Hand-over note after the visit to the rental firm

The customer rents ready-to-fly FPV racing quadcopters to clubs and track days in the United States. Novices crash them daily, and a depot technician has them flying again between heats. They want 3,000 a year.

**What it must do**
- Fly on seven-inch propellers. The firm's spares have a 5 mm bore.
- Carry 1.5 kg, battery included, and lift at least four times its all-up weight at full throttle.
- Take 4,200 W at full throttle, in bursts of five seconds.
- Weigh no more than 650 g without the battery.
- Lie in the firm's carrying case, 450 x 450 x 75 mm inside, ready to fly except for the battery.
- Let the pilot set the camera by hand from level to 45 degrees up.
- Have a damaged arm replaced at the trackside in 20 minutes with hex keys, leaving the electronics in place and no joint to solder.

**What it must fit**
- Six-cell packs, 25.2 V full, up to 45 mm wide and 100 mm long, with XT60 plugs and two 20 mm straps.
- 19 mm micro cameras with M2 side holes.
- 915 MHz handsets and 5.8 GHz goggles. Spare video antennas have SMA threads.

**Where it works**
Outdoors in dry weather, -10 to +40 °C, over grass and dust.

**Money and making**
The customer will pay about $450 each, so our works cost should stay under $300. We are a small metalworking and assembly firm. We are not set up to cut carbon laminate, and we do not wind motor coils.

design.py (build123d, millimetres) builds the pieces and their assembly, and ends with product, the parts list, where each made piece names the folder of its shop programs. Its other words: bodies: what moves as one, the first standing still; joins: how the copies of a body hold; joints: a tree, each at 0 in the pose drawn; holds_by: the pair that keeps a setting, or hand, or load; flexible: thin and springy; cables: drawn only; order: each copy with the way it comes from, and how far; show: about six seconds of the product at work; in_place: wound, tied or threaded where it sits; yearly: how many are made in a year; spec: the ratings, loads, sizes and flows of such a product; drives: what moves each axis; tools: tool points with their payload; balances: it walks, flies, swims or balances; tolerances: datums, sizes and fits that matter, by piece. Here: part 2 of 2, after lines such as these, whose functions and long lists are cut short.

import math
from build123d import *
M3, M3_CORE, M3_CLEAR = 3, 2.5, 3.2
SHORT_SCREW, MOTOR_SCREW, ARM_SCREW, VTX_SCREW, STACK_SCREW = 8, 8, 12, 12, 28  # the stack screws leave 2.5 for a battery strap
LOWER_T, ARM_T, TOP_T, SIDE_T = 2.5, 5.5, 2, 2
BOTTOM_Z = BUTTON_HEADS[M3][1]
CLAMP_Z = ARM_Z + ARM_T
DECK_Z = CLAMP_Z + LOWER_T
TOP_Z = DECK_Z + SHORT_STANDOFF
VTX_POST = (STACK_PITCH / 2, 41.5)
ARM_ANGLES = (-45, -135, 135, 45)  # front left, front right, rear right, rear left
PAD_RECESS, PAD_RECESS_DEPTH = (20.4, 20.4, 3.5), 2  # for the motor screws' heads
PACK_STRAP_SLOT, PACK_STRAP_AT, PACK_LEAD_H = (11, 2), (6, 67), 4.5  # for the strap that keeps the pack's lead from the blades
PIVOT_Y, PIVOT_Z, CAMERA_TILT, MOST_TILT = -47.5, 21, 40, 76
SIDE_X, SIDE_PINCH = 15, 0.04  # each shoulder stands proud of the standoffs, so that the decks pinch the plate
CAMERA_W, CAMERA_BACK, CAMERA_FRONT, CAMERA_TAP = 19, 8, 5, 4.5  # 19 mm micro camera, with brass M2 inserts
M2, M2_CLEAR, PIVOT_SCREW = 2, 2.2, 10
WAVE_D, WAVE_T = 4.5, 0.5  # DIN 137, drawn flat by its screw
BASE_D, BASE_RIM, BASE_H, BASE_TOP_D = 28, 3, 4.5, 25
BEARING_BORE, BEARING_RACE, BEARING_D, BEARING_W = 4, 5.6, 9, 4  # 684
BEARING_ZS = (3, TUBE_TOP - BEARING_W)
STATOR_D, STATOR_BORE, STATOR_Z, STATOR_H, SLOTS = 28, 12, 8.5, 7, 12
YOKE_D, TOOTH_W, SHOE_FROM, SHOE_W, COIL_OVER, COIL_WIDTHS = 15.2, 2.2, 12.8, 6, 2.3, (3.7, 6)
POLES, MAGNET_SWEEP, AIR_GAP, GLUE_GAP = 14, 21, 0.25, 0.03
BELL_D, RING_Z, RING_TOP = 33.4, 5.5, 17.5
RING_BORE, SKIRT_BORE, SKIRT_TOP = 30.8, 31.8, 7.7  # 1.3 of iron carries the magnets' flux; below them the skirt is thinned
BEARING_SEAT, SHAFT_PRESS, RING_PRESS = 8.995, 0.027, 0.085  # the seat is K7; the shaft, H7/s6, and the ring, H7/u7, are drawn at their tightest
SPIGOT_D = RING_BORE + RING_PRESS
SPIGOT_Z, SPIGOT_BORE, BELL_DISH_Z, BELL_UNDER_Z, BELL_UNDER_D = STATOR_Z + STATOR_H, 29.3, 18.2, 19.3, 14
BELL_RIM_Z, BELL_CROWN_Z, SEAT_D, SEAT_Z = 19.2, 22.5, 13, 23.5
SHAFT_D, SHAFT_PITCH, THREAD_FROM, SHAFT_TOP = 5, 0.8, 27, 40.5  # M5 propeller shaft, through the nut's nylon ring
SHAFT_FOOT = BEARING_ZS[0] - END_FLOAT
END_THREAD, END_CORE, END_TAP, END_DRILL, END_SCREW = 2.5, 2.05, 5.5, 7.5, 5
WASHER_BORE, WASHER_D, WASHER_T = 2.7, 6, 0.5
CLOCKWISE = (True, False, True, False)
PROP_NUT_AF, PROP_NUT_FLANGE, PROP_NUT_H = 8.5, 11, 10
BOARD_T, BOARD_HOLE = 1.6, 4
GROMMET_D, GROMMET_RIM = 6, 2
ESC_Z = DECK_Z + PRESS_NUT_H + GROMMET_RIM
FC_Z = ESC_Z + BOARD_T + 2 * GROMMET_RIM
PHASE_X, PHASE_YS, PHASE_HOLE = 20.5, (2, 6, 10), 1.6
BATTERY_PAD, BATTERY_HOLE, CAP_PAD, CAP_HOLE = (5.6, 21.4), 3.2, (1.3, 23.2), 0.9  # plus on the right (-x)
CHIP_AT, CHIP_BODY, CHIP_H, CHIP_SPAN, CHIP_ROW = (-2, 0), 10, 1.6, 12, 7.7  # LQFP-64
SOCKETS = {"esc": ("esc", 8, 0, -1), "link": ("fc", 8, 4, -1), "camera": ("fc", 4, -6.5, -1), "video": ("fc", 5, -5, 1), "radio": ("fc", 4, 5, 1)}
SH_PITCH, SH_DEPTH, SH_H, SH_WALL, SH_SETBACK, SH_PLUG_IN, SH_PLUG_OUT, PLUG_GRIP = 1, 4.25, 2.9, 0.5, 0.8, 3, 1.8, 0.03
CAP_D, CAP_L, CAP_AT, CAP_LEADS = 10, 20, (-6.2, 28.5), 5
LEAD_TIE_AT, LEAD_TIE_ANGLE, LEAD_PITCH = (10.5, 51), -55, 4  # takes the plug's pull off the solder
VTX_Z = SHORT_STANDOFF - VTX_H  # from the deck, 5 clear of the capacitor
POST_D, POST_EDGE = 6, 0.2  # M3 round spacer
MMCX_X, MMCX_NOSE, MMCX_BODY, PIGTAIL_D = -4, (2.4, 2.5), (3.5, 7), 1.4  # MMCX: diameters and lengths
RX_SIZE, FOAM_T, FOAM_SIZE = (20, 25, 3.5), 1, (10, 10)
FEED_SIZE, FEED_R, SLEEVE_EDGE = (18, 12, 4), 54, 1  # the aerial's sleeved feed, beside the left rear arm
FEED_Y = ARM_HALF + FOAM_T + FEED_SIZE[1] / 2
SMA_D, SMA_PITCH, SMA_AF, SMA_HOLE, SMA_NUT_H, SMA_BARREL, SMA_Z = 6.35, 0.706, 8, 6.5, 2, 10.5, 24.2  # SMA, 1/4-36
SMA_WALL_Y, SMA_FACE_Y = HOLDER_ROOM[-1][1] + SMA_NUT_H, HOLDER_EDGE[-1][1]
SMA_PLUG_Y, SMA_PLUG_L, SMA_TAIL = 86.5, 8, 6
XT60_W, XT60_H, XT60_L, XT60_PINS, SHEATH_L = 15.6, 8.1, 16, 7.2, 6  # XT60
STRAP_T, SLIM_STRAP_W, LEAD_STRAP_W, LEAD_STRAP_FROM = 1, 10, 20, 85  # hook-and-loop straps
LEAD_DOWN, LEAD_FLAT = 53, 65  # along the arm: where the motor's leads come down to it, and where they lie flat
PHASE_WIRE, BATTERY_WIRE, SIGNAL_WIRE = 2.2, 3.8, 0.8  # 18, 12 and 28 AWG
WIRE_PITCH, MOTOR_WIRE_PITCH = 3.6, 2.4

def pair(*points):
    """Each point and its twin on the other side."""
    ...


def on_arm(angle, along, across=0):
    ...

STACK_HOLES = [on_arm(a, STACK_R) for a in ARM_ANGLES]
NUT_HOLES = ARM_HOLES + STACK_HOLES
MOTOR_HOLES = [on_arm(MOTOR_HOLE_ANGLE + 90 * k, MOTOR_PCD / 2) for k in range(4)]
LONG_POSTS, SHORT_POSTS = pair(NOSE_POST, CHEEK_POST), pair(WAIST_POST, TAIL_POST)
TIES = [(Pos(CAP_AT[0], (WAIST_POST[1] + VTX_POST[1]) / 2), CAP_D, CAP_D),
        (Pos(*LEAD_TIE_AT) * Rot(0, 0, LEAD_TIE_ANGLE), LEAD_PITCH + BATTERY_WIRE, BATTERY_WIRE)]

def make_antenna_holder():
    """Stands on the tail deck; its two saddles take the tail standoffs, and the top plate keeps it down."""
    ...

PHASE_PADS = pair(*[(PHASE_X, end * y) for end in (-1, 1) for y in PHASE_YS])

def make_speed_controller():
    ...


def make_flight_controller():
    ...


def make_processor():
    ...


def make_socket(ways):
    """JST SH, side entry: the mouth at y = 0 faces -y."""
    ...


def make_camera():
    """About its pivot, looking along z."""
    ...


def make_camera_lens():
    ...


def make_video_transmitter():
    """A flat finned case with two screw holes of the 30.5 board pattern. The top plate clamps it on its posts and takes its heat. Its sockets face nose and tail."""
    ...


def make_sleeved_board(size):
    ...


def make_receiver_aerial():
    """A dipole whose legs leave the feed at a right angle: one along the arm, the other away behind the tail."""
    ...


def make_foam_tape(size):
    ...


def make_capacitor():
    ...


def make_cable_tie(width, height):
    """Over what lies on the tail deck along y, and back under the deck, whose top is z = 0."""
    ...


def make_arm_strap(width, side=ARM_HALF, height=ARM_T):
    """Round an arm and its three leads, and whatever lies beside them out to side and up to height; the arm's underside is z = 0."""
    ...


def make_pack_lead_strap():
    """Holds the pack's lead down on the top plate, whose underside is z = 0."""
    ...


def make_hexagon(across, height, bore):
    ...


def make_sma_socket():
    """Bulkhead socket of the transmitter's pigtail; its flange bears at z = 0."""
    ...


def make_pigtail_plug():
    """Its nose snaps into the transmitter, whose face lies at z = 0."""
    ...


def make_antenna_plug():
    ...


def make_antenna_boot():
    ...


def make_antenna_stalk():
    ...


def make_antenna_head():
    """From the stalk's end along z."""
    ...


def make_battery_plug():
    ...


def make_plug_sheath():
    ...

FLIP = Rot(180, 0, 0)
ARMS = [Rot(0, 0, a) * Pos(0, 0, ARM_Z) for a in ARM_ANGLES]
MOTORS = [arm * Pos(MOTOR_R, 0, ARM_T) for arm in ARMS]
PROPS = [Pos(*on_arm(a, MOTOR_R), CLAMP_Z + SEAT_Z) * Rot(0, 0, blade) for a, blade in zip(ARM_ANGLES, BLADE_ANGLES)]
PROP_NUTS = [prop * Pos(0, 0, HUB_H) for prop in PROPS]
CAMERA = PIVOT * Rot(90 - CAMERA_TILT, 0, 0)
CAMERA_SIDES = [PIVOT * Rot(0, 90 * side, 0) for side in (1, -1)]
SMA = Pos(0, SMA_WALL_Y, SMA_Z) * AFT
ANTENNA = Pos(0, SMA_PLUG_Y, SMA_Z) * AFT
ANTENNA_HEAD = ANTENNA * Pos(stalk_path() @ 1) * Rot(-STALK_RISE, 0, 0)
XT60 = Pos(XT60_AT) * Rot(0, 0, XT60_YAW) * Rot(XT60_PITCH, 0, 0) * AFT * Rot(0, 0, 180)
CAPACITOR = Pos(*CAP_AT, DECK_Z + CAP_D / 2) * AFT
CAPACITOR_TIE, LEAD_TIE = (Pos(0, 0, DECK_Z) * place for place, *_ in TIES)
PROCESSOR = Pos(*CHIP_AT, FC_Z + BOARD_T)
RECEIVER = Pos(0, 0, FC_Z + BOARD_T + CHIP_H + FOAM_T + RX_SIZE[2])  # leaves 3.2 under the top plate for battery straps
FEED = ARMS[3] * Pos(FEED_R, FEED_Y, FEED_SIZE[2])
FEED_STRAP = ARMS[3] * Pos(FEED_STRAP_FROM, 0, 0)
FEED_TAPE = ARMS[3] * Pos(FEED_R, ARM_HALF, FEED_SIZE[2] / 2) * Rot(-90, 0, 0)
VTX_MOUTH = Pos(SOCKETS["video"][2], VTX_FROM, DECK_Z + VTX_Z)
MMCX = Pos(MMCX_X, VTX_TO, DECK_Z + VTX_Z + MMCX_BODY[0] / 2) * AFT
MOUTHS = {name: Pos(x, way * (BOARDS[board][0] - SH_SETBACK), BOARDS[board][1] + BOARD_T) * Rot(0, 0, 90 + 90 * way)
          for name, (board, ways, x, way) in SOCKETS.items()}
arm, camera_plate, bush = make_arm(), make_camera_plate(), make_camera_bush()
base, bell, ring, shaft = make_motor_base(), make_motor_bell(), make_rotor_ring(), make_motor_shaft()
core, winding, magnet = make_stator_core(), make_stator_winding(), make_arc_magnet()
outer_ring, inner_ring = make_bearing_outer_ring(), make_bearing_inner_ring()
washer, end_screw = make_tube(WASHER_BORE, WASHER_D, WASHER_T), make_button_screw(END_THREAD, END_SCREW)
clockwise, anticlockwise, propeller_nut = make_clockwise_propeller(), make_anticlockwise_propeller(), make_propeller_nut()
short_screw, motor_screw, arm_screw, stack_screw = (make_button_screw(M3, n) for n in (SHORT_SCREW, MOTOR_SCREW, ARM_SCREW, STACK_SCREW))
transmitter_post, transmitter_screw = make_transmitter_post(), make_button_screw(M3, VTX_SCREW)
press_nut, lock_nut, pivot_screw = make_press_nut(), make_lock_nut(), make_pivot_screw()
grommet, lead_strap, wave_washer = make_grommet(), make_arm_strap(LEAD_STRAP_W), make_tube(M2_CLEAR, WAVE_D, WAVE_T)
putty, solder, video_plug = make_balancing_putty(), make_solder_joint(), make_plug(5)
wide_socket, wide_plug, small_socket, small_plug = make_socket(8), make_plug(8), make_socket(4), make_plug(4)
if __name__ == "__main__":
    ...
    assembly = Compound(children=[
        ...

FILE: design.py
        *[Pos(x, y, BOTTOM_Z) * FLIP * stack_screw for x, y in STACK_HOLES],  # Stack screw
        *[Pos(x, y, z) * FLIP * short_screw for posts, z in ((LONG_POSTS, BOTTOM_Z), (SHORT_POSTS + pair(VTX_POST), CLAMP_Z)) for x, y in posts],  # Deck screw
        *[Pos(x, y, TOP_Z + TOP_T) * short_screw for x, y in LONG_POSTS + SHORT_POSTS],  # Deck screw
        *[Pos(x, y, DECK_Z) * transmitter_post for x, y in pair(VTX_POST)],  # Transmitter post
        *[Pos(x, y, TOP_Z + TOP_T) * transmitter_screw for x, y in pair(VTX_POST)],  # Transmitter screw
        *[place * base for place in MOTORS],  # Motor base
        *[place * core for place in MOTORS],  # Stator core
        *[place * winding for place in MOTORS],  # Stator winding
        *[place * Pos(0, 0, z) * outer_ring for place in MOTORS for z in BEARING_ZS],  # Bearing outer ring
        *[place * Pos(0, 0, z) * inner_ring for place in MOTORS for z in BEARING_ZS],  # Bearing inner ring
        *[place * shaft for place in MOTORS],  # Motor shaft
        *[place * bell for place in MOTORS],  # Motor bell
        *[place * ring for place in MOTORS],  # Rotor ring
        *[place * Rot(0, 0, 360 * k / POLES) * magnet for place in MOTORS for k in range(POLES)],  # Rotor magnet
        *[place * Rot(0, 0, angle) * putty for place in MOTORS for angle in (0, 180)],  # Balancing putty
        *[place * Pos(0, 0, SHAFT_FOOT - WASHER_T) * washer for place in MOTORS],  # Shaft washer
        *[place * Pos(0, 0, SHAFT_FOOT - WASHER_T) * FLIP * end_screw for place in MOTORS],  # Shaft screw
        *[place * Pos(x, y, PAD_RECESS_DEPTH - ARM_T) * FLIP * motor_screw for place in MOTORS for x, y in MOTOR_HOLES],  # Motor screw
        *[place * clockwise for place, cw in zip(PROPS, CLOCKWISE) if cw],  # Clockwise propeller
        *[place * anticlockwise for place, cw in zip(PROPS, CLOCKWISE) if not cw],  # Anticlockwise propeller
        *[place * propeller_nut for place, cw in zip(PROP_NUTS, CLOCKWISE) if cw],  # Black propeller nut
        *[place * propeller_nut for place, cw in zip(PROP_NUTS, CLOCKWISE) if not cw],  # Silver propeller nut
        *[place * Pos(LEAD_STRAP_FROM, 0, 0) * lead_strap for place in ARMS],  # Lead strap
        Pos(0, 0, ESC_Z) * make_speed_controller(),  # Speed controller-1
        *[Pos(x, y, ESC_Z + BOARD_T) * solder for x, y in PHASE_PADS],  # Solder joint
        Pos(0, 0, FC_Z) * make_flight_controller(),  # Flight controller-1
        PROCESSOR * make_processor(),  # Processor-1
        *[Pos(x, y, z) * grommet for z in (ESC_Z, FC_Z) for x, y in STACK_HOLES],  # Grommet
        *[Pos(x, y, FC_Z + BOARD_T + GROMMET_RIM) * lock_nut for x, y in STACK_HOLES],  # Stack lock nut
        *[MOUTHS[name] * wide_socket for name in ("esc", "link")],  # Eight-way socket
        *[MOUTHS[name] * wide_plug for name in ("esc", "link")],  # Eight-way plug
        *[MOUTHS[name] * small_socket for name in ("camera", "radio")],  # Four-way socket
        *[MOUTHS[name] * small_plug for name in ("camera", "radio")],  # Four-way plug
        MOUTHS["video"] * make_socket(5),  # Five-way socket-1
        *[place * video_plug for place in (MOUTHS["video"], VTX_MOUTH)],  # Five-way plug
        CAMERA * make_camera(),  # Camera-1
        CAMERA * make_camera_lens(),  # Camera lens-1
        *[side * Pos(0, 0, CAMERA_W / 2) * bush for side in CAMERA_SIDES],  # Camera bush
        *[side * Pos(0, 0, SIDE_X + SIDE_T / 2) * wave_washer for side in CAMERA_SIDES],  # Wave washer
        *[side * Pos(0, 0, SIDE_X + SIDE_T / 2 + WAVE_T) * pivot_screw for side in CAMERA_SIDES],  # Camera screw
        CAPACITOR * make_capacitor(),  # Capacitor-1
        CAPACITOR_TIE * make_cable_tie(*TIES[0][1:]),  # Capacitor tie-1
        LEAD_TIE * make_cable_tie(*TIES[1][1:]),  # Lead tie-1
        Pos(0, 0, DECK_Z) * make_video_transmitter(),  # Video transmitter-1
        MMCX * make_pigtail_plug(),  # Pigtail plug-1
        RECEIVER * make_sleeved_board(RX_SIZE),  # Receiver-1
        PROCESSOR * Pos(0, 0, CHIP_H) * make_foam_tape(FOAM_SIZE),  # Foam tape-1
        FEED * make_receiver_aerial(),  # Receiver aerial-1
        FEED_TAPE * make_foam_tape(FEED_SIZE[::2]),  # Aerial tape-1
        FEED_STRAP * make_arm_strap(SLIM_STRAP_W, FEED_Y + FEED_SIZE[1] / 2, FEED_SIZE[2]),  # Aerial strap-1
        Pos(0, PACK_STRAP_AT[1], TOP_Z) * make_pack_lead_strap(),  # Pack lead strap-1
        Pos(0, 0, DECK_Z) * make_antenna_holder(),  # Antenna holder-1
        SMA * make_sma_socket(),  # SMA socket-1
        SMA * Pos(0, 0, SMA_FACE_Y - SMA_WALL_Y) * make_hexagon(SMA_AF, SMA_NUT_H, SMA_D),  # SMA nut-1
        ANTENNA * make_antenna_plug(),  # Antenna plug-1
        ANTENNA * make_antenna_boot(),  # Antenna boot-1
        ANTENNA * make_antenna_stalk(),  # Antenna stalk-1
        ANTENNA_HEAD * make_antenna_head(),  # Antenna head-1
        XT60 * make_battery_plug(),  # Battery plug-1
        XT60 * make_plug_sheath(),  # Battery plug sheath-1
    ])

# ---------------------------------------------------------------- product

ROTORS = ("front left rotor", "front right rotor", "rear right rotor", "rear left rotor")
ABOVE, BELOW, TAILWARD = [0, 0, 1], [0, 0, -1], [0, 1, 0]


def copies(name, first, last=None):
    return [f"{name}-{k}" for k in range(first, (last or first) + 1)]


def share(name, motor, count=1):
    """The copies of a piece that belong to motor 0 to 3."""
    return copies(name, motor * count + 1, (motor + 1) * count)


def propeller_of(motor):
    hand, colour = ("Clockwise", "Black") if CLOCKWISE[motor] else ("Anticlockwise", "Silver")
    return f"{hand} propeller-{motor // 2 + 1}", f"{colour} propeller nut-{motor // 2 + 1}"


def point(place, *at):
    return [round(v, 2) for v in (place * Pos(*at)).position]


def heading(place, *way):
    return [round(v, 3) for v in ((place * Pos(*way)).position - place.position).normalized()]


def stop(place, at, way, body="frame"):
    """A point that a cable passes, and its direction there."""
    return [body, point(place, *at), heading(place, *way)]


def put(names, way, travel):
    return {"put": names, "from": way, "travel": travel}


def thread(male, d, pitch, start, end):
    return {"male": male, "d": d, "pitch": pitch, "from": start, "to": end}


def motor_joins(m):
    base, core, shaft, bell, ring = (f"{name}-{m + 1}" for name in ("Motor base", "Stator core", "Motor shaft", "Motor bell", "Rotor ring"))
    return [[core, base, "glue"], [shaft, bell, "press"], [ring, bell, "press"], [f"Lead strap-{m + 1}", f"Arm-{m + 1}", "tie"],
            # Only the outer rings are pressed: with the end screw out, the rotor lifts off by hand
            *[[name, base, "press"] for name in share("Bearing outer ring", m, 2)],
            *[[name, ring, "glue"] for name in share("Rotor magnet", m, POLES) + share("Balancing putty", m, 2)]]


def motor_steps(m):
    lower, upper = zip(share("Bearing outer ring", m, 2), share("Bearing inner ring", m, 2))
    rotor = [{"put": share("Motor bell", m)}, put(share("Motor shaft", m), BELOW, 30), put(share("Rotor ring", m), BELOW, 20),
             put(share("Rotor magnet", m, POLES), BELOW, 20),
             put(share("Balancing putty", m, 2), BELOW, 6)]  # on the balancing machine, to grade G6.3: 0.07 g mm
    motor = [{"put": share("Motor base", m)}, put(list(lower), BELOW, 12), put(list(upper), ABOVE, 10),
             put(share("Stator core", m) + share("Stator winding", m), ABOVE, 18), put([f"@rotor {m + 1}"], ABOVE, 25),
             put(share("Shaft washer", m), BELOW, 8), put(share("Shaft screw", m), BELOW, 12)]
    return [{"group": f"rotor {m + 1}", "steps": rotor}, {"group": f"motor {m + 1}", "steps": motor},
            put([f"@motor {m + 1}"], ABOVE, 30), put(share("Motor screw", m, 4), BELOW, 15)]


def thread_locks():
    """Every screw that runs in metal and shakes, with what it runs in."""
    posts = copies("Long standoff", 1, 4) + copies("Short standoff", 1, 4) + copies("Transmitter post", 1, 2)
    return [*zip(copies("Shaft screw", 1, 4), copies("Motor shaft", 1, 4)),
            *[(name, f"Motor base-{m + 1}") for m in range(4) for name in share("Motor screw", m, 4)],
            *zip(copies("Arm screw", 1, 8) + copies("Stack screw", 1, 4), copies("Press nut", 1, len(NUT_HOLES))),
            *zip(copies("Deck screw", 1, 18) + copies("Transmitter screw", 1, 2), 2 * posts)]


HERE = Location()


def phase_leads(m):
    """From the board's pads, over the arm's nuts, under the strap and up through the base's slot to the coils."""
    side, end = (round(math.copysign(1, v)) for v in on_arm(ARM_ANGLES[m], 1))
    lie = PHASE_WIRE / 2 + 0.05
    leads = []
    for y, lane, colour in zip(PHASE_YS, (-1, 0, 1), ("#d8323c", "black", "#e3d82a")[::side * end]):
        across, close, wide = (side * end * v for v in (lane * WIRE_PITCH, lane * MOTOR_WIRE_PITCH, lane * 3.2 - 5.5))

        leads.append({"d": PHASE_WIRE, "finish": f"{colour} rubber", "through": [
            stop(HERE, (side * PHASE_X, end * y, ESC_Z + BOARD_T + lie), (side * 1.2, end, 0)),
            stop(ARMS[m], (37 + lane, wide, 11.2), (1, side * end * 0.3, -0.25)),
            stop(ARMS[m], (LEAD_DOWN, across, ARM_T + lie + 0.1), (1, 0, -0.03)),
            stop(ARMS[m], (LEAD_FLAT, across, ARM_T + lie), (1, 0, 0)),
            stop(ARMS[m], (LEAD_STRAP_FROM + LEAD_STRAP_W, across, ARM_T + lie), (1, 0, 0)),
            stop(MOTORS[m], (-19, close, lie), (1, 0, 0)),
            stop(MOTORS[m], (-10.5, close, STATOR_Z - COIL_OVER), (1, 0, 1.8))]})
    return leads


def pin(socket, k, way):
    """Where wire k leaves (way -1) or enters (way 1) a plug, counted along x."""
    ways, facing = SOCKETS[socket][1], SOCKETS[socket][3]
    return stop(MOUTHS[socket], (-facing * (k - (ways - 1) / 2) * SH_PITCH, -SH_PLUG_OUT, SH_H / 2), (0, way, 0))


def ribbon(colours, route):
    return [{"d": SIGNAL_WIRE, "finish": f"{colour} rubber", "through": route(k, (k - (len(colours) - 1) / 2) * SH_PITCH)} for k, colour in enumerate(colours)]


PAD_TOP = ESC_Z + BOARD_T + BATTERY_WIRE / 2
FOUR_WAY, FIVE_WAY = ("red", "black", "yellow", "white"), ("red", "black", "yellow", "black", "white")

# Rails
#   Battery: 6S pack, 25.2 V, through the XT60 plug and two 12 AWG leads to the speed controller; the capacitor and a clamp diode lie across its pads.
#     About 16 A in a hover with payload, 60 A lasting (the plug's limit), 170 A for a few seconds at full throttle.
#     No fuse, as on all such aircraft: the flight controller watches the pack's voltage, and caps its current at 60 A until a plug has borne the full burst.
#   10 V, 50 mA and 3.3 V, 40 mA: made on the speed controller for its gate drivers and its four processors.
#   5 V, 1 A and 3.3 V, 0.2 A: made on the flight controller, which takes the battery through the eight-way lead.
#     The converter and the USB socket each feed 5 V through a diode, so that USB never reaches the battery's rail.
#   9 V, 0.7 A: made on the flight controller for the video transmitter.
# Loads
#   Each motor: its own bridge of six 40 V transistors on the speed controller and three 18 AWG leads; 20 A continuous, 52 A for 5 s. No encoder, no brake.
#   Speed controller to flight controller: eight-way lead (battery, ground, current, a spare, four commands).
#   Camera: four-way lead (5 V, ground, video, menu). Receiver: four-way lead (5 V, ground, serial both ways), and a coaxial lead to its aerial.
#   Video transmitter: five-way lead (9 V, ground, video, its ground, control), and a coaxial pigtail to the antenna's socket.
#   Stop: the radio disarms all four bridges, and so does loss of signal; pulling the plug isolates the aircraft.
CABLES = [
    *[lead for m in range(4) for lead in phase_leads(m)],
    {"d": BATTERY_WIRE, "finish": "black rubber", "through": [
        stop(HERE, (*BATTERY_PAD, PAD_TOP), (0.1, 1, 0.1)), stop(HERE, (6.8, 40, 15.5), (0.05, 1, -0.2)), stop(LEAD_TIE, (LEAD_PITCH / 2, 0, BATTERY_WIRE / 2), TAILWARD),
        stop(HERE, (21.5, 56.5, 16), (1, 1.1, 0.3)), stop(HERE, (26, 67, 20), (0, 1, 0.45)), stop(XT60, (XT60_PINS / 2, 0, 0), (0, 0, 1))]},
    {"d": BATTERY_WIRE, "finish": "#d8323c rubber", "through": [
        stop(HERE, (-BATTERY_PAD[0], BATTERY_PAD[1], PAD_TOP), (1.3, 1, 0.1)), stop(HERE, (2.1, 33, 17.8), (0.15, 1, -0.25)), stop(HERE, (3, 42, 15.2), (0.15, 1, -0.2)),
        stop(LEAD_TIE, (-LEAD_PITCH / 2, 0, BATTERY_WIRE / 2), TAILWARD),
        stop(HERE, (16.2, 58, 15.2), (1, 1.1, 0.4)), stop(HERE, (19.3, 66, 19.3), (0, 1, 0.55)), stop(XT60, (-XT60_PINS / 2, 0, 0), (0, 0, 1))]},
    *[{"d": 1, "finish": "black rubber", "through": [  # the capacitor's legs, sleeved
        stop(HERE, (side * CAP_PAD[0], CAP_PAD[1], ESC_Z - 0.5), (-1, 1, -0.5)), stop(CAPACITOR, (-side * CAP_LEADS / 2, 0, 0), (0.5, 0.3, 1))]} for side in (1, -1)],
    *ribbon(("red", "black", "yellow", "green", "white", "white", "white", "white"), lambda k, x: [
        pin("esc", k, -1), stop(HERE, (x + 2, -25.5, FC_Z + 0.25), (0.6, 0, 1)), pin("link", k, 1)]),
    *ribbon(FOUR_WAY, lambda k, x: [  # hangs in a loop, for the camera's whole tilt
        pin("camera", k, -1), stop(HERE, (x - 6.5, -26.5, 17.5), (0, -0.1, -1)), stop(HERE, (x - 5.5, -30.5, 10), (0.2, -1, 0)),
        stop(CAMERA, (x - 4, 4, -CAMERA_BACK), (0, 0, 1), "camera")]),
    *ribbon(FIVE_WAY, lambda k, x: [  # sags, so that the gyro's board floats
        pin("video", k, -1), stop(HERE, (x + SOCKETS["video"][2], 26, 23.2), TAILWARD), stop(HERE, (x + SOCKETS["video"][2], 31.5, 25.5), (0, 0.6, 1)),
        stop(VTX_MOUTH, (x, -SH_PLUG_OUT, SH_H / 2), TAILWARD)]),
    *ribbon(FOUR_WAY[::-1], lambda k, x: [
        pin("radio", k, -1), stop(HERE, (x + 4.7, 22.5, 26.7), (-0.15, 0, 1)), stop(HERE, (x + 4.2, 20, 29.1), (-0.15, -1, 0)),
        stop(RECEIVER, (x + 3, RX_SIZE[1] / 2, -RX_SIZE[2] / 2), (0, -1, 0))]),
    {"d": 1.1, "finish": "#d8d4a8 rubber", "through": [
        stop(RECEIVER, (8, RX_SIZE[1] / 2, -RX_SIZE[2] / 2), (0.1, 1, 0)), stop(HERE, (12, 23, 27), (1, 1.2, -0.4)), stop(HERE, (20.5, 27.5, 20), (0.6, 0.6, -1)),
        stop(ARMS[3], (45, 9.5, 10), (1, 0.2, -0.6)), stop(FEED, (1, -2, 0), (1, 0.2, -1))]},
    {"d": PIGTAIL_D, "finish": "copper", "through": [  # one turn of slack lies in the holder
        stop(MMCX, (0, 0, MMCX_BODY[1]), (0, 0, 1)), stop(HERE, (-4.5, 72.5, 21.5), BELOW), stop(HERE, (-2.5, 67.8, 15), (0.4, -1, 0)),
        stop(HERE, (-0.5, 63.3, 19.6), (0.2, 0, 1)), stop(HERE, (0, 68, SMA_Z), TAILWARD), stop(SMA, (0, 0, -SMA_TAIL), (0, 0, 1))]},
]

# Full thrust lifts a motor by about 2 and puts 135 MPa, just over a quarter of its yield, into the arm, which rings at about 68 Hz.
FRAME_6061 = {"material": "aluminium 6061-T6", "finish": "#25282b anodised aluminium"}
BLACK_7075 = {"material": "aluminium 7075-T6", "finish": "#24272c anodised aluminium"}
GOLD_6061 = {"material": "aluminium 6061-T6", "finish": "#d9a04e anodised aluminium"}
SMOKED_PC = {"material": "PC", "finish": "#77797c plastic"}  # translucent
STATOR = "wound stator 2807, 12 slots, 1300 KV, 25.2 V 20 A, of a brushless motor"
FPV_CAMERA = "FPV micro camera 19 mm, 5 V 0.6 W"
FPV_ANTENNA = "mushroom antenna 5.8 GHz, SMA"
PIGTAIL = "SMA bulkhead socket with nut, on a coaxial pigtail"
BATTERY_PLUG = "XT60H plug, 60 A, with sheath"
FOAM_TAPE = {"bought": "double-sided foam tape 1 mm", "material": "foam", "finish": "black rubber", "grams": 0.05}
CABLE_TIE = {"bought": "cable tie 2.5 x 100, nylon, 80 N", "material": "PA6", "finish": "black plastic", "grams": 0.2, "flexible": True}
SLIM_STRAP = {"bought": "hook-and-loop strap 10 mm, reusable", "material": "PA6", "finish": "black plastic", "grams": 0.3, "flexible": True}
# Right-handed on all four rotors: the nylon ring locks it against drag and braking
PROP_NUT = {"bought": "flanged nylon-insert propeller nut M5", "material": "aluminium", "grams": 1,
            "threads": [thread(False, SHAFT_D, SHAFT_PITCH, [0, 0, 0], [0, 0, PROP_NUT_H])]}

SOLDER_JOINTS = copies("Solder joint", 1, len(PHASE_PADS))
FC_PARTS = ["Processor-1", "Eight-way socket-2", "Five-way socket-1", *copies("Four-way socket", 1, 2)]

product = {
    "name": "Seven-inch FPV quadcopter",
    "yearly": 3000,
    "pieces": {
        "Bottom plate": {"folder": "bottom_plate", **FRAME_6061},
        "Arm key": {"folder": "arm_key", **FRAME_6061},
        "Arm": {"folder": "arm", **BLACK_7075},
        "Clamp plate": {"folder": "clamp_plate", **FRAME_6061},
        "Top plate": {"folder": "top_plate", **FRAME_6061},
        "Camera plate": {"folder": "camera_plate", **FRAME_6061},
        "Long standoff": {"folder": "long_standoff", **GOLD_6061},
        "Short standoff": {"folder": "short_standoff", **GOLD_6061},
        "Camera bush": {"folder": "camera_bush", "material": "acetal (POM)", "finish": "black plastic"},
        "Antenna holder": {"folder": "antenna_holder", "material": "PA6", "finish": "black plastic"},
        "Motor base": {"folder": "motor_base", **BLACK_7075},
        "Motor bell": {"folder": "motor_bell", **BLACK_7075},
        "Rotor ring": {"folder": "rotor_ring", "material": "mild steel S235", "finish": "#2b2f35 paint"},
        "Motor shaft": {"folder": "motor_shaft", "material": "stainless steel 420", "finish": "stainless steel"},
        "Clockwise propeller": {"folder": "clockwise_propeller", **SMOKED_PC},
        "Anticlockwise propeller": {"folder": "anticlockwise_propeller", **SMOKED_PC},
        "Speed controller": {"folder": "speed_controller", "material": "FR4", "finish": "black plastic"},
        "Flight controller": {"folder": "flight_controller", "material": "FR4", "finish": "black plastic"},
        "Stator core": {"bought": STATOR, "material": "silicon steel", "finish": "#3d4a42 paint", "grams": 12},
        "Stator winding": {"bought": STATOR, "material": "copper", "finish": "copper", "grams": 9},
        "Rotor magnet": {"bought": "neodymium arc magnet N52H 7 x 5.5 x 1.1", "material": "neodymium", "finish": "nickel", "grams": 0.32},
        "Balancing putty": {"bought": "two-part epoxy balancing putty", "material": "resin", "finish": "blue plastic", "grams": 0.02},
        "Bearing outer ring": {"bought": "BEARING 684"},
        "Bearing inner ring": {"bought": "BEARING 684"},
        "Shaft washer": {"bought": "ISO7089 M2.5"},
        "Shaft screw": {"bought": f"ISO7380 M2.5x{END_SCREW}", "finish": "blackened steel"},
        "Motor screw": {"bought": f"ISO7380 M3x{MOTOR_SCREW}", "finish": "blackened steel"},
        "Arm screw": {"bought": f"ISO7380 M3x{ARM_SCREW}", "finish": "blackened steel"},
        "Stack screw": {"bought": f"ISO7380 M3x{STACK_SCREW}", "finish": "blackened steel"},
        "Deck screw": {"bought": f"ISO7380 M3x{SHORT_SCREW}", "finish": "gold"},
        "Transmitter screw": {"bought": f"ISO7380 M3x{VTX_SCREW}", "finish": "gold"},
        "Transmitter post": {"bought": f"aluminium round spacer M3 x {VTX_Z}, threaded, outside {POST_D}", "material": "aluminium", "finish": "black anodised aluminium", "grams": 0.91,
                             "threads": [thread(False, M3, 0.5, [0, 0, 0], [0, 0, VTX_Z])]},
        "Camera screw": {"bought": f"ISO7045 M2x{PIVOT_SCREW}", "finish": "blackened steel"},
        "Wave washer": {"bought": "DIN137 M2", "finish": "blackened steel"},
        "Press nut": {"bought": "CLINCH M3"},
        "Stack lock nut": {"bought": "ISO10511 M3", "finish": "blackened steel"},
        "Black propeller nut": {**PROP_NUT, "finish": "black anodised aluminium"},
        "Silver propeller nut": {**PROP_NUT, "finish": "aluminium"},
        "Grommet": {"bought": "silicone damping grommet M3 for a 4 mm board hole", "material": "silicone", "finish": "#d8cc20 rubber", "grams": 0.1},
        "Lead strap": {"bought": "hook-and-loop strap 20 mm, reusable", "material": "PA6", "finish": "black plastic", "grams": 0.5, "flexible": True},
        "Eight-way socket": {"bought": "JST SH socket SM08B-SRSS-TB", "material": "PA6", "finish": "white plastic", "grams": 0.2},
        "Eight-way plug": {"bought": "JST SH plug SHR-08V-S-B", "material": "PA6", "finish": "white plastic", "grams": 0.1},
        "Four-way socket": {"bought": "JST SH socket SM04B-SRSS-TB", "material": "PA6", "finish": "white plastic", "grams": 0.1},
        "Four-way plug": {"bought": "JST SH plug SHR-04V-S-B", "material": "PA6", "finish": "white plastic", "grams": 0.05},
        "Five-way socket": {"bought": "JST SH socket SM05B-SRSS-TB", "material": "PA6", "finish": "white plastic", "grams": 0.12},
        "Five-way plug": {"bought": "JST SH plug SHR-05V-S-B", "material": "PA6", "finish": "white plastic", "grams": 0.06},
        "Processor": {"bought": "STM32F405RGT6, LQFP-64", "material": "resin", "finish": "black plastic", "grams": 0.35},
        "Solder joint": {"bought": "solder SAC305", "material": "tin", "finish": "tin", "grams": 0.05},
        "Camera": {"bought": FPV_CAMERA, "material": "ABS", "finish": "#2a2d32 plastic", "grams": 7.5,
                   "threads": [thread(False, M2, 0.4, [side * CAMERA_W / 2, 0, 0], [side * (CAMERA_W / 2 - CAMERA_TAP), 0, 0]) for side in (1, -1)]},
        "Camera lens": {"bought": FPV_CAMERA, "material": "glass", "finish": "#10182c plastic", "grams": 0.5},
        "Capacitor": {"bought": "electrolytic capacitor 680 uF 35 V, low ESR, 10 x 20", "material": "aluminium", "finish": "black plastic", "grams": 2.5},
        "Capacitor tie": CABLE_TIE,
        "Lead tie": CABLE_TIE,
        "Aerial strap": SLIM_STRAP,
        "Pack lead strap": SLIM_STRAP,
        "Video transmitter": {"bought": "video transmitter 5.8 GHz, 9 V 5 W, in a finned case, two holes 30.5 apart", "material": "aluminium",
                              "finish": "black anodised aluminium", "grams": 9},
        "Pigtail plug": {"bought": "MMCX plug, straight, crimped on the pigtail", "material": "brass", "finish": "gold", "grams": 0.5},
        "Receiver": {"bought": "radio receiver 915 MHz, 5 V 0.5 W, in a clear sleeve", "material": "FR4", "finish": "#b9cfc4 plastic", "grams": 3},
        "Receiver aerial": {"bought": "half-wave dipole aerial 915 MHz, sleeved, on a coaxial lead", "material": "copper", "finish": "black plastic", "grams": 3.5},
        "Foam tape": FOAM_TAPE,
        "Aerial tape": {**FOAM_TAPE, "bought": "single-sided foam tape 1 mm"},  # stays on the aerial when the arm is changed
        "SMA socket": {"bought": PIGTAIL, "material": "brass", "finish": "gold", "grams": 2.5, "threads": [thread(True, SMA_D, SMA_PITCH, [0, 0, 0], [0, 0, SMA_BARREL])]},
        "SMA nut": {"bought": "SMA panel nut 1/4-36", "material": "brass", "finish": "gold", "grams": 0.4, "threads": [thread(False, SMA_D, SMA_PITCH, [0, 0, 0], [0, 0, SMA_NUT_H])]},
        "Antenna plug": {"bought": FPV_ANTENNA, "material": "brass", "finish": "gold", "grams": 2.5,
                         "threads": [thread(False, SMA_D, SMA_PITCH, [0, 0, 0], [0, 0, SMA_WALL_Y + SMA_BARREL - SMA_PLUG_Y])]},
        "Antenna boot": {"bought": FPV_ANTENNA, "material": "PVC", "finish": "black plastic", "grams": 0.5},
        "Antenna stalk": {"bought": FPV_ANTENNA, "material": "copper", "finish": "#cf1430 plastic", "grams": 4},
        "Antenna head": {"bought": FPV_ANTENNA, "material": "ABS", "finish": "#737678 plastic", "grams": 7.7},
        "Battery plug": {"bought": BATTERY_PLUG, "material": "PA6", "finish": "#f0c030 plastic", "grams": 3.5},
        "Battery plug sheath": {"bought": BATTERY_PLUG, "material": "PA6", "finish": "#55595e plastic", "grams": 0.7},
    },
    "bodies": {
        "frame": ["Bottom plate-1"],
        **{name: [*share("Motor shaft", m), *share("Motor bell", m), *share("Rotor ring", m), *share("Rotor magnet", m, POLES), *share("Bearing inner ring", m, 2),
                  *share("Balancing putty", m, 2), *share("Shaft washer", m), *share("Shaft screw", m), *propeller_of(m)] for m, name in enumerate(ROTORS)},
        "camera": ["Camera-1", "Camera lens-1", *copies("Camera screw", 1, 2), *copies("Wave washer", 1, 2), *copies("Camera bush", 1, 2)],
    },
    "joins": [
        *[join for m in range(4) for join in motor_joins(m)],
        *[[name, "Clamp plate-1", "press"] for name in copies("Press nut", 1, len(NUT_HOLES))],
        *[[screw, nut, "glue"] for screw, nut in thread_locks()],  # a nylon patch on each screw's thread, which a key undoes
        *[[name, "Speed controller-1", "solder"] for name in ["Eight-way socket-1", *SOLDER_JOINTS]],
        *[[name, "Flight controller-1", "solder"] for name in FC_PARTS],  # reflowed with the board's other parts
        *[[f"{size}-way plug-{k}", f"{size}-way socket-{k}", "press"] for size in ("Eight", "Four") for k in (1, 2)],  # held by friction ribs
        ["Five-way plug-1", "Five-way socket-1", "press"], ["Five-way plug-2", "Video transmitter-1", "press"], ["Pigtail plug-1", "Video transmitter-1", "press"],
        ["Foam tape-1", "Processor-1", "glue"], ["Receiver-1", "Foam tape-1", "glue"],
        ["Receiver aerial-1", "Aerial tape-1", "glue"],
        ["Aerial strap-1", "Receiver aerial-1", "tie"], ["Aerial strap-1", "Arm-4", "tie"], ["Pack lead strap-1", "Top plate-1", "tie"],
        ["Capacitor tie-1", "Capacitor-1", "tie"], ["Capacitor tie-1", "Clamp plate-1", "tie"], ["Lead tie-1", "Clamp plate-1", "tie"],
    ],
    "joints": [
        *[{"name": name, "type": "hinge", "on": "frame", "moves": name, "at": point(MOTORS[m], 0, 0, STATOR_Z), "axis": BELOW if CLOCKWISE[m] else ABOVE}
          for m, name in enumerate(ROTORS)],
        # Set by hand with both screws slackened, 0 to 45 degrees up in use; drawn tight, they clamp the bushes to the plates
        {"name": "camera tilt", "type": "hinge", "on": "frame", "moves": "camera", "at": [0, PIVOT_Y, PIVOT_Z], "axis": [-1, 0, 0],
         "range": [-CAMERA_TILT, MOST_TILT - CAMERA_TILT], "holds_by": ["Camera bush-1", "Camera plate-1"]},
    ],
    # 7.3 mN m per ampere: 20 A continuous, 52 A for 5 s; 21,500 rpm, where a propeller takes 0.3 N m and 42 A, and lifts 24 N
    "drives": [{"joint": name, "by": [f"Stator core-{m + 1}", f"Rotor ring-{m + 1}"], "rated": 0.15, "peak": 0.38, "speed": 21500 * 6, "brake": False}
               for m, name in enumerate(ROTORS)],
    "tools": [{"on": "Top plate-1", "at": [0, 0, TOP_Z + TOP_T], "payload_kg": 1.5}],  # battery and load, strapped on the top plate; an estimate
    "balances": True,  # it flies

    "tolerances": {  # the ring's fit carries the motor's torque, and the shaft's holds it while the propeller nut is run on
        "Motor bell": {"features": [{"at": [SPIGOT_D / 2, 0, (SPIGOT_Z + RING_TOP) / 2], "size": "h7"},
                                    {"at": [SHAFT_D / 2, 0, (BELL_UNDER_Z + SEAT_Z) / 2], "size": "H7"}]},
        "Rotor ring": {"features": [{"at": [RING_BORE / 2, 0, (SPIGOT_Z + RING_TOP) / 2], "size": "H7"}]},
        "Motor shaft": {"features": [{"at": [(SHAFT_D + SHAFT_PRESS) / 2, 0, (BELL_UNDER_Z + SEAT_Z) / 2], "size": "h6"}]},
        "Motor base": {"features": [{"at": [BEARING_SEAT / 2, 0, z + BEARING_W / 2], "size": [-0.005, 0.01]} for z in BEARING_ZS]},  # 9 K7
    },
    "cables": CABLES,
    "order": [
        {"group": "deck", "steps": [
            {"put": ["Clamp plate-1"]}, put(copies("Press nut", 1, len(NUT_HOLES)), ABOVE, 6),
            put(copies("Short standoff", 1, 4) + copies("Transmitter post", 1, 2), ABOVE, 10), put(copies("Deck screw", 5, 10), BELOW, 12)]},
        {"put": ["Bottom plate-1"]}, put(["Arm key-1"], ABOVE, 10), put(copies("Arm", 1, 4), ABOVE, 12), put(["@deck"], ABOVE, 20),
        put(copies("Arm screw", 1, 8), BELOW, 16), put(copies("Stack screw", 1, 4), BELOW, 34),
        put(copies("Long standoff", 1, 4), ABOVE, 30), put(copies("Deck screw", 1, 4), BELOW, 12),
        *[step for m in range(4) for step in motor_steps(m)],
        {"group": "power board", "steps": [{"put": ["Speed controller-1"]}, put(["Eight-way socket-1"], ABOVE, 6), put(copies("Grommet", 1, 4), ABOVE, 8),
                                           put(["Eight-way plug-1"], [0, -1, 0], 6)]},
        put(["@power board"], ABOVE, 22), put(SOLDER_JOINTS, ABOVE, 5), put(["Capacitor-1"], ABOVE, 25), {"put": ["Capacitor tie-1"], "in_place": "tied"},
        put(["Battery plug-1", "Battery plug sheath-1"], [1, 0, 0], 20), {"put": ["Lead tie-1"], "in_place": "tied"},
        {"put": copies("Lead strap", 1, 4), "in_place": "tied"},
        {"group": "control board", "steps": [{"put": ["Flight controller-1"]}, put(FC_PARTS, ABOVE, 6), put(copies("Grommet", 5, 8), BELOW, 8),
                                             put(["Foam tape-1"], ABOVE, 6), put(["Receiver-1"], ABOVE, 8)]},
        put(["@control board"], ABOVE, 16), put(copies("Stack lock nut", 1, 4), ABOVE, 10),
        put(["Eight-way plug-2", "Four-way plug-1"], [0, -1, 0], 4), put(["Five-way plug-1", "Four-way plug-2"], TAILWARD, 4),
        {"group": "camera cage", "steps": [
            {"put": ["Camera-1", "Camera lens-1"]},
            *[put([f"{name}-{k}"], [side, 0, 0], 14) for k, side in ((1, 1), (2, -1)) for name in ("Camera bush", "Camera plate", "Wave washer", "Camera screw")]]},
        put(["@camera cage"], ABOVE, 36),
        put(["Video transmitter-1"], ABOVE, 24), put(["Five-way plug-2"], [0, -1, 0], 4),
        {"group": "aerial", "steps": [{"put": ["Receiver aerial-1"]}, put(["Aerial tape-1"], BELOW, 12)]},
        put(["@aerial"], BELOW, 12), {"put": ["Aerial strap-1"], "in_place": "tied"},
        {"group": "tail", "steps": [{"put": ["Antenna holder-1"]}, {"put": ["SMA socket-1"], "path": [[0, -13, 0], [0, 0, 16]]}, put(["SMA nut-1"], TAILWARD, 12)]},
        put(["@tail"], ABOVE, 24), {"put": ["Pigtail plug-1"], "path": [[0, 3, 0], [0, 0, 8]]},
        put(["Top plate-1"], ABOVE, 20), put(copies("Transmitter screw", 1, 2), ABOVE, 16),  # nothing hangs on it: it lifts off without a lead
        put(copies("Deck screw", 11, 18), ABOVE, 12), {"put": ["Pack lead strap-1"], "in_place": "tied"},
        put(["Antenna plug-1", "Antenna boot-1", "Antenna stalk-1", "Antenna head-1"], TAILWARD, 12),
        put([propeller_of(m)[0] for m in range(4)], ABOVE, 22), put([propeller_of(m)[1] for m in range(4)], ABOVE, 14),
    ],
    "show": [
        {"move": {"camera tilt": -CAMERA_TILT}, "seconds": 0.8},
        {"move": {"camera tilt": 0}, "seconds": 0.8},
        {"move": {name: 360 for name in ROTORS}, "seconds": 1.4, "steady": True},
        {"move": {name: 2880 for name in ROTORS}, "seconds": 3, "steady": True},
    ],
    "spec": {
        "grams": 590,
        "volts": 25.2,
        "watts": 4200,  # at full throttle
        "loads": [*[{"on": f"Motor base-{m + 1}", "newtons": 25, "way": ABOVE, "at": point(MOTORS[m], 0, 0, BASE_H)} for m in range(4)],  # full thrust
                  {"on": "Top plate-1", "newtons": 75, "way": BELOW}],  # the payload at the 5 g that this gives
    },
}
